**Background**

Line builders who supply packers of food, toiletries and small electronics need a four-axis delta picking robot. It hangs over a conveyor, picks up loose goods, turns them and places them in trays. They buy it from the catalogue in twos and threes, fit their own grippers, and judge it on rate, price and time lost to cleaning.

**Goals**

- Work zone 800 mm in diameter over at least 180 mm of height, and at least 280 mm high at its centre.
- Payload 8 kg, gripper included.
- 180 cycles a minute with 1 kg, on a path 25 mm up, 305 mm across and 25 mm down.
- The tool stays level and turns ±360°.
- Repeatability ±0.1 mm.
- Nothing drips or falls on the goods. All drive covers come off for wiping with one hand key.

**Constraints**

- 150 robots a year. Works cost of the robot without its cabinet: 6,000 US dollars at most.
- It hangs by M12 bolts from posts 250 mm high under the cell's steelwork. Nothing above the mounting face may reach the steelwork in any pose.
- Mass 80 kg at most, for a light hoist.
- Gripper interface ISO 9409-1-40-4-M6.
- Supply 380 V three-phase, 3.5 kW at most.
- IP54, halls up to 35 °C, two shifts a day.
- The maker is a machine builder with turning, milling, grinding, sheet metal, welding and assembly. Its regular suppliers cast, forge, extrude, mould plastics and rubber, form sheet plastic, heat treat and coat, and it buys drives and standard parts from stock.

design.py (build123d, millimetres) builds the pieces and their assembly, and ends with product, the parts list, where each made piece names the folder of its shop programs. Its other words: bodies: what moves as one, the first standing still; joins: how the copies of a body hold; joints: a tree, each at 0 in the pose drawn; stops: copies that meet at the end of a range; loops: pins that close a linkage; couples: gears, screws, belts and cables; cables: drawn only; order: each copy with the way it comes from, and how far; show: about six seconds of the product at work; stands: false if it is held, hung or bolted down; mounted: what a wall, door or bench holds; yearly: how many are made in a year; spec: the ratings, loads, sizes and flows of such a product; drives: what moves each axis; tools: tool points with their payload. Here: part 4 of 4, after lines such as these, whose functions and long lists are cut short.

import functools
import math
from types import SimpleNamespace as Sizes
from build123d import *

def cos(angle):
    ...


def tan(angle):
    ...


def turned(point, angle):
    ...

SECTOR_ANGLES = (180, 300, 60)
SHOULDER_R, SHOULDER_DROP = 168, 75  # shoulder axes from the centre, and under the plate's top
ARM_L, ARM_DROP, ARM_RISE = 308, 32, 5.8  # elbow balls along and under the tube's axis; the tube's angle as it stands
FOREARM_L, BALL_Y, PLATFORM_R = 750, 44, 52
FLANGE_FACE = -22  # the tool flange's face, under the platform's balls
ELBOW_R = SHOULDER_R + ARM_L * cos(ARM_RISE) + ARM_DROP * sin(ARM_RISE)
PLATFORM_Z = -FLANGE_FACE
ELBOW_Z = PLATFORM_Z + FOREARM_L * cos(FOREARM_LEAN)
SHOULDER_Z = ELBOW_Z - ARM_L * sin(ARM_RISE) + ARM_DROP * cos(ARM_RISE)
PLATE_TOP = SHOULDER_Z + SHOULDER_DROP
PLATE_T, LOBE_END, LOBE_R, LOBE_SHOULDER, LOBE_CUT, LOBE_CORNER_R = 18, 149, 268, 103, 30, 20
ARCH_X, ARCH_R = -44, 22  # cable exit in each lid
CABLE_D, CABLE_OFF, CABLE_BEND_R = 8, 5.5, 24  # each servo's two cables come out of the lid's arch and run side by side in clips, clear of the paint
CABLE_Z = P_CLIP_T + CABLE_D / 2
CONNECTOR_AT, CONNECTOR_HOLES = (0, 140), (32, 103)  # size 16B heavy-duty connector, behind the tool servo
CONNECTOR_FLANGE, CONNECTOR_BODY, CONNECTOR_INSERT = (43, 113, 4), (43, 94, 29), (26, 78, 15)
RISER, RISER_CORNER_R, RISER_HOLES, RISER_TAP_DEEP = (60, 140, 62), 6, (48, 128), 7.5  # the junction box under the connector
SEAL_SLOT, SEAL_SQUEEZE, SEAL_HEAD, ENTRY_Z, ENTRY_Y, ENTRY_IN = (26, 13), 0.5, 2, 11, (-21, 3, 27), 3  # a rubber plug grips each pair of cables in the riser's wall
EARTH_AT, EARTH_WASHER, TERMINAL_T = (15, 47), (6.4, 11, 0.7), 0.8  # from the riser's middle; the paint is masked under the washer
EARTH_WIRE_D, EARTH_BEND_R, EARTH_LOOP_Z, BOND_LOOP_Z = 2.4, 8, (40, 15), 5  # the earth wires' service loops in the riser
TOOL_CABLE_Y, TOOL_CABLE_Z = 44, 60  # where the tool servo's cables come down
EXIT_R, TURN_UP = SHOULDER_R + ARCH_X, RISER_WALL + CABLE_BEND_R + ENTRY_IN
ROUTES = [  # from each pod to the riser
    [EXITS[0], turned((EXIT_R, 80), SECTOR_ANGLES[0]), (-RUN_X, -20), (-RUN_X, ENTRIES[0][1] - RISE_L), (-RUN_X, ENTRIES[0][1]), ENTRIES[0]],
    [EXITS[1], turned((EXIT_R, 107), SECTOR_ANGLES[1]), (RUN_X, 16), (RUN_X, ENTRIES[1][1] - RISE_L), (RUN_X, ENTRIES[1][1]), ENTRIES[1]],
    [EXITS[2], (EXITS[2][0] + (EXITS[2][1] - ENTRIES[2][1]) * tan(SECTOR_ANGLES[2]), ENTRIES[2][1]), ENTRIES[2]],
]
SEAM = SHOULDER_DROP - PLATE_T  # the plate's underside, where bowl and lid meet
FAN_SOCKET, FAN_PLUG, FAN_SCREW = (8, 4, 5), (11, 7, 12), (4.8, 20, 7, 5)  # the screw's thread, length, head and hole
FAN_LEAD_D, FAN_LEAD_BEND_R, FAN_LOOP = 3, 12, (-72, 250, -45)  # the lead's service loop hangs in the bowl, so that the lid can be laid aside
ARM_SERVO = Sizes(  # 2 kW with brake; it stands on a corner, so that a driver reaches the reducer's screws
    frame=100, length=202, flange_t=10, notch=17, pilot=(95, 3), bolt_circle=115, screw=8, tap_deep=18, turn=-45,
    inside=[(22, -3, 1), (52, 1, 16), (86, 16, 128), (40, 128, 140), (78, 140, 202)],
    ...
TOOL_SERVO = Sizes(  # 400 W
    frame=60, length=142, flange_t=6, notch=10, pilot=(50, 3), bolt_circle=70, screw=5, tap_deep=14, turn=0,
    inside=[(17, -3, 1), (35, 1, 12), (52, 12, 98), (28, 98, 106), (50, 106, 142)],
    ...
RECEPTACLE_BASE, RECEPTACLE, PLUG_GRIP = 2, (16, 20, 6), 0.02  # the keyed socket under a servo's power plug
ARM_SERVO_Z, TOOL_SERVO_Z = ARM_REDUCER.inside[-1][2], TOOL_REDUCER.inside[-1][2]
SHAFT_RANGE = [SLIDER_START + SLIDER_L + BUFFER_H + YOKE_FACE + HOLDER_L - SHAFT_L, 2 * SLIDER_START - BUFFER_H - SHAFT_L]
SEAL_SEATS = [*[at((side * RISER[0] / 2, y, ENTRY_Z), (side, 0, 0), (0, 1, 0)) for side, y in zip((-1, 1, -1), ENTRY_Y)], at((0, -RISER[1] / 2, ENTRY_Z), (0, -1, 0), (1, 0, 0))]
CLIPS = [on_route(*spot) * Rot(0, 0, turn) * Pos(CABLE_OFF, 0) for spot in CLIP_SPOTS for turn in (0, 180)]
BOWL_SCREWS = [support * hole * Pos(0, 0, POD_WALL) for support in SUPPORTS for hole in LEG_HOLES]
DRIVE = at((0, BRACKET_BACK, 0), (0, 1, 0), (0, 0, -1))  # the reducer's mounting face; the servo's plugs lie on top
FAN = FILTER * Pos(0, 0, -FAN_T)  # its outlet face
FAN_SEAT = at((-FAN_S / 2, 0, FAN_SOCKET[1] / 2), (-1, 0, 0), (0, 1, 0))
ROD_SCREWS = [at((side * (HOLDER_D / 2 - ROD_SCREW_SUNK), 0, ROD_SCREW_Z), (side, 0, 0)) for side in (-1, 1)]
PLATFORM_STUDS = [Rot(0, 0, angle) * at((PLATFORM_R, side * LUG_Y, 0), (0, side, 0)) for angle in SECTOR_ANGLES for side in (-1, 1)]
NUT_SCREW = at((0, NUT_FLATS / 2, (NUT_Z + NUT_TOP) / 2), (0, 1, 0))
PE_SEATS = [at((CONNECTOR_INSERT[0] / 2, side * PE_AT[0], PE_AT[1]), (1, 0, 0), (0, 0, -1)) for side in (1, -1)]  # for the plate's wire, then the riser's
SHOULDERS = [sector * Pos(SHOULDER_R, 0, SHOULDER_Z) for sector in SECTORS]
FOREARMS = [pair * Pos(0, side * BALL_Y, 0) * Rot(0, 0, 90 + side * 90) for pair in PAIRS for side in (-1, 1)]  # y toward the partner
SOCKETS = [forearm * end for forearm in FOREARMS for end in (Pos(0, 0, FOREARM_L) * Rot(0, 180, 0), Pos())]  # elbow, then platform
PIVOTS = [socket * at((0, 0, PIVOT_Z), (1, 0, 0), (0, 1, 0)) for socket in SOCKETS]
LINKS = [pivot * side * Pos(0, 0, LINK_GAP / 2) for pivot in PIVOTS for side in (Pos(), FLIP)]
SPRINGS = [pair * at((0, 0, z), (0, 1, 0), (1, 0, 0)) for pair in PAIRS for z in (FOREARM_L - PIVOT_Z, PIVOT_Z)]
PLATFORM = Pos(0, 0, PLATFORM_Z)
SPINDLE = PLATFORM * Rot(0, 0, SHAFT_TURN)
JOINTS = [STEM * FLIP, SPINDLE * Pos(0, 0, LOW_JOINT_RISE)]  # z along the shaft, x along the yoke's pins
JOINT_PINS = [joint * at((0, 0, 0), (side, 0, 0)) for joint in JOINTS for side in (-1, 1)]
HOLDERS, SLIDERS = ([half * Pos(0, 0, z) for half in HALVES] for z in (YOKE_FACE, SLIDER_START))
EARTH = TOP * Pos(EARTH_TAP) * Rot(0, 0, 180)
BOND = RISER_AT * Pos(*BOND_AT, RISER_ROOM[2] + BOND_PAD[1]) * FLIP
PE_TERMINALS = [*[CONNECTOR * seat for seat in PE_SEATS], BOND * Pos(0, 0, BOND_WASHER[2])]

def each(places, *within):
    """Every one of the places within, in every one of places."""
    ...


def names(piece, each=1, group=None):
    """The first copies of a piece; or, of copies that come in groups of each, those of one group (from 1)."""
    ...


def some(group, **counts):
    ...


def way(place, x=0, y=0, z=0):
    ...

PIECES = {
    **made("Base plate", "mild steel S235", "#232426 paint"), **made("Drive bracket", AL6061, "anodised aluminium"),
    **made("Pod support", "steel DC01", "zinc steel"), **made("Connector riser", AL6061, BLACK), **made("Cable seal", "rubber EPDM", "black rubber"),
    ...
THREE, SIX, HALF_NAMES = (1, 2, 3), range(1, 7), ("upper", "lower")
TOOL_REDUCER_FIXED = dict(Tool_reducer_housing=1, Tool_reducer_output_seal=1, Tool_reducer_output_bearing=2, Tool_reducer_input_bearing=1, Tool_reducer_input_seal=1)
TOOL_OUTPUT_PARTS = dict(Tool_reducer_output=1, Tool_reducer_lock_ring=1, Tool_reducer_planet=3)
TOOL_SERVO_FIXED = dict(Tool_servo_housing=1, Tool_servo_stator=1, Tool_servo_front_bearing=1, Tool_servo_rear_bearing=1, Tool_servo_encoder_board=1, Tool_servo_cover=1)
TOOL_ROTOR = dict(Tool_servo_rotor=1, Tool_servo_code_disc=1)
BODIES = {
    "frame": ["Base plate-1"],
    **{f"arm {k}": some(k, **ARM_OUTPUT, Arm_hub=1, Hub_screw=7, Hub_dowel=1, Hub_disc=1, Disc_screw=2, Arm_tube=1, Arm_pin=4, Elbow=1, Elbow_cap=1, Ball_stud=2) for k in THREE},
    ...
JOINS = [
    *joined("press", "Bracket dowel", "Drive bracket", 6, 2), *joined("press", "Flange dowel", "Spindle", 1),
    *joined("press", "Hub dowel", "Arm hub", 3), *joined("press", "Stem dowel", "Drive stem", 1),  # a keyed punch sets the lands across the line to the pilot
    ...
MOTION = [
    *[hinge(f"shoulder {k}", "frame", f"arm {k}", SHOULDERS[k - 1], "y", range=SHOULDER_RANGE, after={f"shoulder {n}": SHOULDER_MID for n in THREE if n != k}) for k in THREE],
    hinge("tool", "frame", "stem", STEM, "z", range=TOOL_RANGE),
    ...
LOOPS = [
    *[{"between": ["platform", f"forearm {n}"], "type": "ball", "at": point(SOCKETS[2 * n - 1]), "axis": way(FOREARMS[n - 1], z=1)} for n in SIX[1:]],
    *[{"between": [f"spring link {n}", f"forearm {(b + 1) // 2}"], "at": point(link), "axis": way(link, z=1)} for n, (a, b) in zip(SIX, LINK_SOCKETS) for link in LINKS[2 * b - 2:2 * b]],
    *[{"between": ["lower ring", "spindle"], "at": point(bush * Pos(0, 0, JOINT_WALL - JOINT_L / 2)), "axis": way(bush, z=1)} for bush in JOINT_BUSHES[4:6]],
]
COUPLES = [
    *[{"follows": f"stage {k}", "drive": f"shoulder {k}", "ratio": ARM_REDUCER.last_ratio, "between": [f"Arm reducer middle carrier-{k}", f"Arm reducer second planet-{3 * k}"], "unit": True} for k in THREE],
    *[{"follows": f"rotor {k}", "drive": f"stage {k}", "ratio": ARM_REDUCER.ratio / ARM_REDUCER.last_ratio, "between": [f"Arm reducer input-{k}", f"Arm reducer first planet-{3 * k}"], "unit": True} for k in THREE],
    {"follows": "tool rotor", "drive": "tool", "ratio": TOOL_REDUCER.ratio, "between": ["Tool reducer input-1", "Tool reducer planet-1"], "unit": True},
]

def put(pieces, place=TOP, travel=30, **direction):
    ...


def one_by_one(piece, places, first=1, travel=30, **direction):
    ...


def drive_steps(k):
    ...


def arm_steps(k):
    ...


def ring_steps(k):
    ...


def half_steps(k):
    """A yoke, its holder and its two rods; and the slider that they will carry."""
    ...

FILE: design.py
def yoke_steps(k):
    return [*one_by_one("Joint pin", JOINT_PINS[2 * k - 2:2 * k], 2 * k - 1, 20), put(some(k, Pin_screw=2), JOINTS[k - 1], 18)]


def forearm_steps(n):
    steps = [{"put": some(n, Forearm_tube=1)}]
    for s in (2 * n - 1, 2 * n):
        socket, pivot = SOCKETS[s - 1], PIVOTS[s - 1]
        steps += [put([f"Socket-{s}"], socket, 36, z=-1), put([f"Socket cup-{s}"], socket, 20, y=1), put([f"Pivot pin-{s}"], pivot, 35)]
        for p in (2 * s - 1, 2 * s):
            steps += [{"group": f"link {p}", "steps": [{"put": [f"Link plate-{p}"]}, put([f"Link bush-{p}"], LINKS[p - 1], 10, z=-1)]}, put([f"@link {p}"], LINKS[p - 1], 12)]
        steps += [put([f"Spring pin-{s}"], pivot, 15, x=1), *one_by_one("Link screw", LINKS[2 * s - 2:2 * s], 2 * s - 1, 12)]
    return [{"group": f"forearm {n}", "steps": steps}, put([f"@forearm {n}"], FOREARMS[n - 1], 15, y=-1)]


def pod_steps(k):
    shoulder, numbers = SHOULDERS[k - 1], range(3 * k - 2, 3 * k + 1)
    return [
        *[{"group": f"lug {n}", "steps": [{"put": [f"Lug insert-{n}"]}, put([f"Bowl lug-{n}"], z=-1)]} for n in numbers],  # in the mould
        {"group": f"bowl {k}", "steps": [{"put": some(k, Pod_bowl=1)}, *[put([f"@lug {n}"]) for n in numbers]]},
        put([f"@bowl {k}"], shoulder, 180, z=-1), *one_by_one("Bowl screw", each([shoulder], *BOWL_SCREWS), 4 * k - 3, 12),
        {"group": f"filter {k}", "steps": [{"put": some(k, Filter_frame=1)}, put(some(k, Filter_mat=1), travel=15)]},
        {"group": f"lid {k}", "steps": [{"put": some(k, Pod_lid=1)}, put(some(k, Lid_sign=1), travel=10), put(some(k, Lid_boss=3), travel=45, z=-1), put([f"@filter {k}"], travel=65, z=-1),
                                        put(some(k, Fan_frame=1, Fan_rotor=1), travel=55, z=-1), put(some(k, Fan_screw=4), travel=25),
                                        {"put": some(k, Fan_plug=1), "path": [way(shoulder, x=-FAN_SOCKET[2] - 1), [0, 0, -35]]}]},  # plugged in beside the pod, on its service loop
        put([f"@lid {k}"], travel=70), put(some(k, Lid_screw=3), travel=60)]

ORDER = [
    {"put": ["Base plate-1"]}, *[step for k in THREE for step in drive_steps(k)],
    {"group": "tool reducer", "steps": [{"put": some(1, **TOOL_REDUCER_FIXED, **TOOL_OUTPUT_PARTS, Tool_reducer_input=1)}, put(["Tool clamp screw-1"], travel=45, y=1)]},
    put(["@tool reducer"]), put(names("Tool reducer screw", 8), travel=15), put(some(1, **TOOL_SERVO_FIXED, **TOOL_ROTOR), travel=40), put(names("Tool servo screw", 4)),
    put(["Tool reducer cap-1"], travel=12, y=1), put(["Tool servo plug-1", "Tool encoder plug-1"], travel=10, x=-1),
    put(["Earth washer-1"]), put(["Earth terminal-1"]), put(["Earth screw-1"]),
    {"group": "riser", "steps": [{"put": ["Connector riser-1"]}, *[put([piece], BOND, 55) for piece in ("Bond washer-1", "PE terminal-3", "Bond screw-1")],
                                 put(["Riser O-ring-1"], z=-1), *one_by_one("Cable seal", SEAL_SEATS, travel=12)]},  # the seals carry their cables
    put(["@riser"]), put(names("Riser screw", 4), travel=75),  # both earth wires are led up through its window
    {"group": "connector", "steps": [{"put": ["Connector housing-1", "Connector insert-1"]},
                                     put(names("PE terminal", 2), PE_SEATS[0], 15), put(names("PE screw", 2), PE_SEATS[0], 15)]},  # wired on its service loops
    put(["@connector"], travel=40), put(names("Connector screw", 4)), put(names("Cable clip", len(CLIPS))), put(names("Clip screw", len(CLIPS))),
    *[step for k in THREE for step in arm_steps(k)],
    {"group": "stem", "steps": [{"put": ["Drive stem-1"]}, put(["Stem dowel-1"])]}, put(["@stem"], z=-1),
    put(names("Stem screw", 4), travel=55, z=-1), *ring_steps(1),
    *half_steps(1), *half_steps(2),
    {"group": "upper half", "steps": [{"put": ["@rods 1"]}, put(["@slider 2"], travel=440, z=-1), put(["@slider 1"], travel=40, z=-1), *one_by_one("Rod screw", each(SLIDERS[:1], *ROD_SCREWS)),
                                      put(["@rods 2"], travel=440, z=-1), *one_by_one("Rod screw", each(SLIDERS[1:], *ROD_SCREWS), 3)]},
    put(["@upper half"], z=-1), *yoke_steps(1),
    {"group": "platform", "steps": [
        {"put": ["Platform-1"]}, *[put(some(k, Spindle_bearing_outer_ring=1, Spindle_bearing_inner_ring=1)) for k in (1, 2)], put(["Circlip-1"]),
        put(["Spindle-1"], travel=80, z=-1), put(["Locknut-1"], travel=65), put(["Nut screw-1"], SPINDLE * NUT_SCREW, 10),
        put(["Flange dowel-1"], z=-1), put(["Tool flange-1"], z=-1), put(names("Flange screw", 3), z=-1),
        *one_by_one("Ball stud", each([PLATFORM], *PLATFORM_STUDS), 7), *ring_steps(2)]},
    put(["@platform"], z=-1), *yoke_steps(2),
    *[step for n in SIX for step in forearm_steps(n)],
    *one_by_one("Spring", SPRINGS, y=1),  # hooked in with lever spring pliers
    *[step for k in THREE for step in pod_steps(k)],
]


def reach(x, y, down, tool):
    """The four axes that put the tool at x, y and so far under where it stands."""
    axes = {"tool": tool}
    for k, angle in zip(THREE, SECTOR_ANGLES):
        out, side = turned((x, y), -angle)
        out, low, arm = out + PLATFORM_R - SHOULDER_R, SHOULDER_Z - PLATFORM_Z + down, math.hypot(ARM_L, ARM_DROP)
        span = math.hypot(out, low)
        swing = math.atan2(low, out) - math.acos((span**2 + side**2 + arm**2 - FOREARM_L**2) / (2 * arm * span))
        axes[f"shoulder {k}"] = round(math.degrees(swing - math.atan2(SHOULDER_Z - ELBOW_Z, ELBOW_R - SHOULDER_R)), 1)
    return axes


PICKS = [(-400, 0, 65, 0), (-400, 0, 175, 0), (-400, 0, 65, 0), (400, 0, 65, 180), (400, 0, 175, 180), (400, 0, 65, 180),
         (200, -345, -25, -180), (200, -345, 175, -180), (200, -345, -25, -180), (0, -400, 0, -360), (0, 0, 305, 0), (0, 0, 0, 0)]


def cable(corners, d=CABLE_D, finish="black rubber", radius=CABLE_BEND_R):
    """A cable on the frame, along straights and bends."""
    corners = [Vector(corner) for corner in corners]
    ways = [(b - a).normalized() for a, b in zip(corners, corners[1:])]
    stations = [(corners[0], ways[0])]
    for corner, before, after in zip(corners[1:], ways, ways[1:]):
        half = before.get_angle(after) / 2
        middle = [(corner + (after - before).normalized() * radius * (1 / cos(half) - 1), (before + after).normalized())] if half > 10 else []
        stations += [(corner - before * radius * tan(half), before), *middle, (corner + after * radius * tan(half), after)]
    stations.append((corners[-1], ways[-1]))
    stations = [a for a, b in zip(stations, stations[1:]) if (a[0] - b[0]).length > 1] + stations[-1:]
    return {"d": d, "finish": finish, "through": [["frame", [round(v, 2) for v in place], [round(v, 4) for v in heading]] for place, heading in stations]}


def on_plate(route, off):
    """The corners of a cable that lies off to the left of a route, and ends under the connector's insert."""
    line = [Vector(corner) for corner in route]
    lefts = [Vector(0, 0, 1).cross(b - a).normalized() for a, b in zip(line, line[1:])]
    line = [p + (a + b) * (off / (1 + a.dot(b))) for p, a, b in zip(line, lefts[:1] + lefts, lefts + lefts[-1:])]
    heights = [*[CABLE_Z] * (len(line) - 2), ENTRY_Z, ENTRY_Z, RISER[2] - CONNECTOR_INSERT[2] + 1]
    return [(p.X, p.Y, PLATE_TOP + z) for p, z in zip(line + line[-1:], heights)]


def plug_middle(servo):
    return (servo.frame + servo.plug[0] + RECEPTACLE_BASE) / 2


def in_pod(k, corners):
    return [(SHOULDERS[k - 1] * Pos(corner)).position for corner in corners]


def by_plug(plug, side=0, back=0):
    """A point of the pod, so far up the servo's face and so far behind the middle of one of its plugs."""
    return tuple((DRIVE * Rot(0, 0, ARM_SERVO.turn) * Pos(-plug_middle(ARM_SERVO), -side, ARM_SERVO_Z + ARM_SERVO.plugs[plug] + back)).position)


def arm_cable(k, plug, off):
    """The power cable leaves its plug forward; the encoder's leaves sideways, and passes over the power plug."""
    wide, long = ARM_SERVO.plug[1:]
    beside, ahead = wide / 2 + CABLE_BEND_R, -long / 2 - CABLE_BEND_R
    inside = [by_plug(1, wide / 2 - 1), by_plug(1, beside), by_plug(0, beside, 2 * ahead)] if plug else [by_plug(0, 0, 1 - long / 2), by_plug(0, 0, ahead)]
    return cable(in_pod(k, [*inside, (ARCH_X + off, LOBE_END + 30, SHOULDER_DROP + CABLE_Z)]) + on_plate(ROUTES[k - 1], off))


def fan_lead(k):
    """From the power plug down into the bowl, and up again to the fan."""
    (x, front, low), start, end = FAN_LOOP, by_plug(0, 1 - ARM_SERVO.plug[1] / 2), (Pos(0, 0, SEAM) * FAN * FAN_SEAT * Pos(0, 0, FAN_PLUG[2] - 1)).position
    corners = [start, (x, start[1], start[2] + x - start[0]), (x, start[1], low), (x, front, low), (x, front, start[2]), (x, end.Y, end.Z), tuple(end)]
    return cable(in_pod(k, corners), FAN_LEAD_D, radius=FAN_LEAD_BEND_R)


def tool_cable(plug, off):
    x, z = -plug_middle(TOOL_SERVO), PLATE_TOP + TOOL_SERVO_Z + plug
    return cable([(x, TOOL_SERVO.plug[1] / 2 - 1, z), (x, TOOL_CABLE_Y, z), (-off, TOOL_CABLE_Y, PLATE_TOP + TOOL_CABLE_Z),
                  *on_plate([(0, TOOL_CABLE_Y), (0, CONNECTOR_AT[1] - RISER[1] / 2 + TURN_UP)], off)])


def barrel(terminal, m, out=0):
    """The end of a wire in the barrel of a ring terminal, or a point so far out along it."""
    return (terminal * Pos(m + 14 + out, 0, 2)).position


def earth_wire():
    """From the plate to the connector, with a loop at the riser's far end."""
    start, turn = (barrel(EARTH * Pos(0, 0, EARTH_WASHER[2]), 6, out) for out in (0, EARTH_BEND_R + 2))
    end, (high, low) = barrel(PE_TERMINALS[0], 4), (PLATE_TOP + z for z in EARTH_LOOP_Z)
    return cable([start, turn, (turn.X, turn.Y, high), (end.X, turn.Y, high), (end.X, turn.Y, low), (end.X, end.Y, low), end], EARTH_WIRE_D, "#b5c422 plastic", EARTH_BEND_R)


def bond_wire():
    """From the riser's deck to the connector, with a loop that hangs to the plate."""
    start, turn = (barrel(PE_TERMINALS[2], 4, out) for out in (0, EARTH_BEND_R + 1.5))
    end, low = barrel(PE_TERMINALS[1], 4), PLATE_TOP + BOND_LOOP_Z
    return cable([start, turn, (turn.X, turn.Y, low), (end.X, end.Y, low), end], EARTH_WIRE_D, "#b5c422 plastic", EARTH_BEND_R)


# The cabinet (380 V, three phases, 3.5 kVA) holds the breaker, the four drives on one DC link, the fused 24 V supply and the stop relay, and is left out.
# The arm servos are chosen for their torque and average a quarter of their rated speed: at the full rate the robot draws about 1 kW. All rails end at the connector:
# - motor phases, 400 V from one drive each, 6.1 A rated and 10 A peak on an arm, 1.5 and 4.5 A on the tool: U, V, W and PE, 0.75 mm2, in each servo's power cable;
# - brakes, 24 V and 0.5 A from each arm drive's brake output: a pair in that servo's power cable;
# - fans, 24 V and 0.2 A each from the fused supply, and each tachometer to a controller input: three more cores in that cable, which leave the servo's plug as the fan's lead;
# - encoders, 5 V and 0.2 A with RS-485 data, from each drive's feedback input: each servo's shielded cable; they count their turns without a battery;
# - winding thermistors: each is read by its servo's encoder board, and goes to the drive with its data;
# - earth, 2.5 mm2, inside the riser: one wire from the connector's frame to the screw in the plate, and one to the screw under the riser's deck.
# A fan that stands, or is left unplugged, stops the robot. A clogged filter shows as a hot winding: the drive warns at 120 C and stops at 130 C, besides its overload cut-out.
# The cell's stop buttons and guard doors open the relay's two channels: the drives brake the robot on its path, then lose their torque and the brakes' 24 V (stop category 1).
# When the mains fail they do the same on the charge of their DC link. By hand, the brakes are lifted one at a time and with the windings shorted, so that the load sinks slowly.
LEADS = (CABLE_OFF, -CABLE_OFF)  # power, encoder
CABLES = [
    *[arm_cable(k, plug, -off) for k in THREE for plug, off in enumerate(LEADS)],
    *[tool_cable(plug, off) for plug, off in zip(TOOL_SERVO.plugs, LEADS)],
    *[fan_lead(k) for k in THREE], earth_wire(), bond_wire(),
]

product = {
    "name": "Four-axis delta picking robot, 800 mm",
    "yearly": 150,
    "pieces": PIECES, "bodies": BODIES, "joins": JOINS, "joints": MOTION, "loops": LOOPS, "couples": COUPLES,
    "stops": [{"joint": "telescope", "at": SHAFT_RANGE[0], "between": ["Stop buffer-2", "Upper holder-1"]}, {"joint": "telescope", "at": SHAFT_RANGE[1], "between": ["Stop buffer-1", "Keeper plate-1"]}],
    # The work zone is 800 across from 25 over the tool as it stands to 175 under it, and reaches 305 under it in the middle; the controller keeps the tool inside it, in a joint jog too.
    # Should it fail to, the three arms stall on a buffer with 2.6 kN at most, which the shaft and its bushes bear.
    # A hit at full speed is still to be worked out for the shaft, and so are the arms' own stops, which are not in the model yet.
    # 180 cycles a minute with 1 kg, on a 25/305/25 path with rounded corners, ask 60 to 100 N m RMS of an arm, up to 118 in a nearly vertical lift 240 off centre, and 180 at peak; 8 kg at rest ask 36.
    # An arm's rating is 6.4 N m through 25:1 at 94 %; its peak is the reducer's, to which the drive limits the current.
    # The tool's peak is what its servo and reducer give; the joints and the two 12 mm stems, of bar that is sold tempered, bear it and the 47 N m of a jam at full speed.
    # So do the shaft's rods, which are hardened and tempered to 30 HRC, with the joints at their full tilt.
    "drives": [*[{"joint": f"shoulder {k}", "by": [f"Arm servo stator-{k}", f"Arm servo rotor-{k}"], "rated": 150, "peak": 240, "speed": 900, "brake": True} for k in THREE],
               {"joint": "tool", "by": ["Tool servo stator-1", "Tool servo rotor-1"], "rated": 12, "peak": 36, "speed": 1800, "brake": False}],
    "tools": [{"on": "Tool flange-1", "at": [0, 0, PLATFORM_Z + FLANGE_FACE], "payload_kg": 8}],
    "cables": CABLES, "order": ORDER,
    "show": [{"move": reach(*pick), "seconds": 0.5} for pick in PICKS],
    "stands": False, "mounted": ["Base plate-1"],
    # Servos, plugs, fans, reducers, bearings and the connector with its riser are sealed each by itself; the pods are guards, air ducts and drip trays.
    # Each fan moves about 45 m3/h through its filter and pod: a drive's 120 W at most warm the air by 8 K, and its own skin by 40 K.
    "spec": {"grams": 76000, "volts": 380, "watts": 3500, "ip": 54, "mates": [["Tool flange-1", "PCD 40"]]},
}
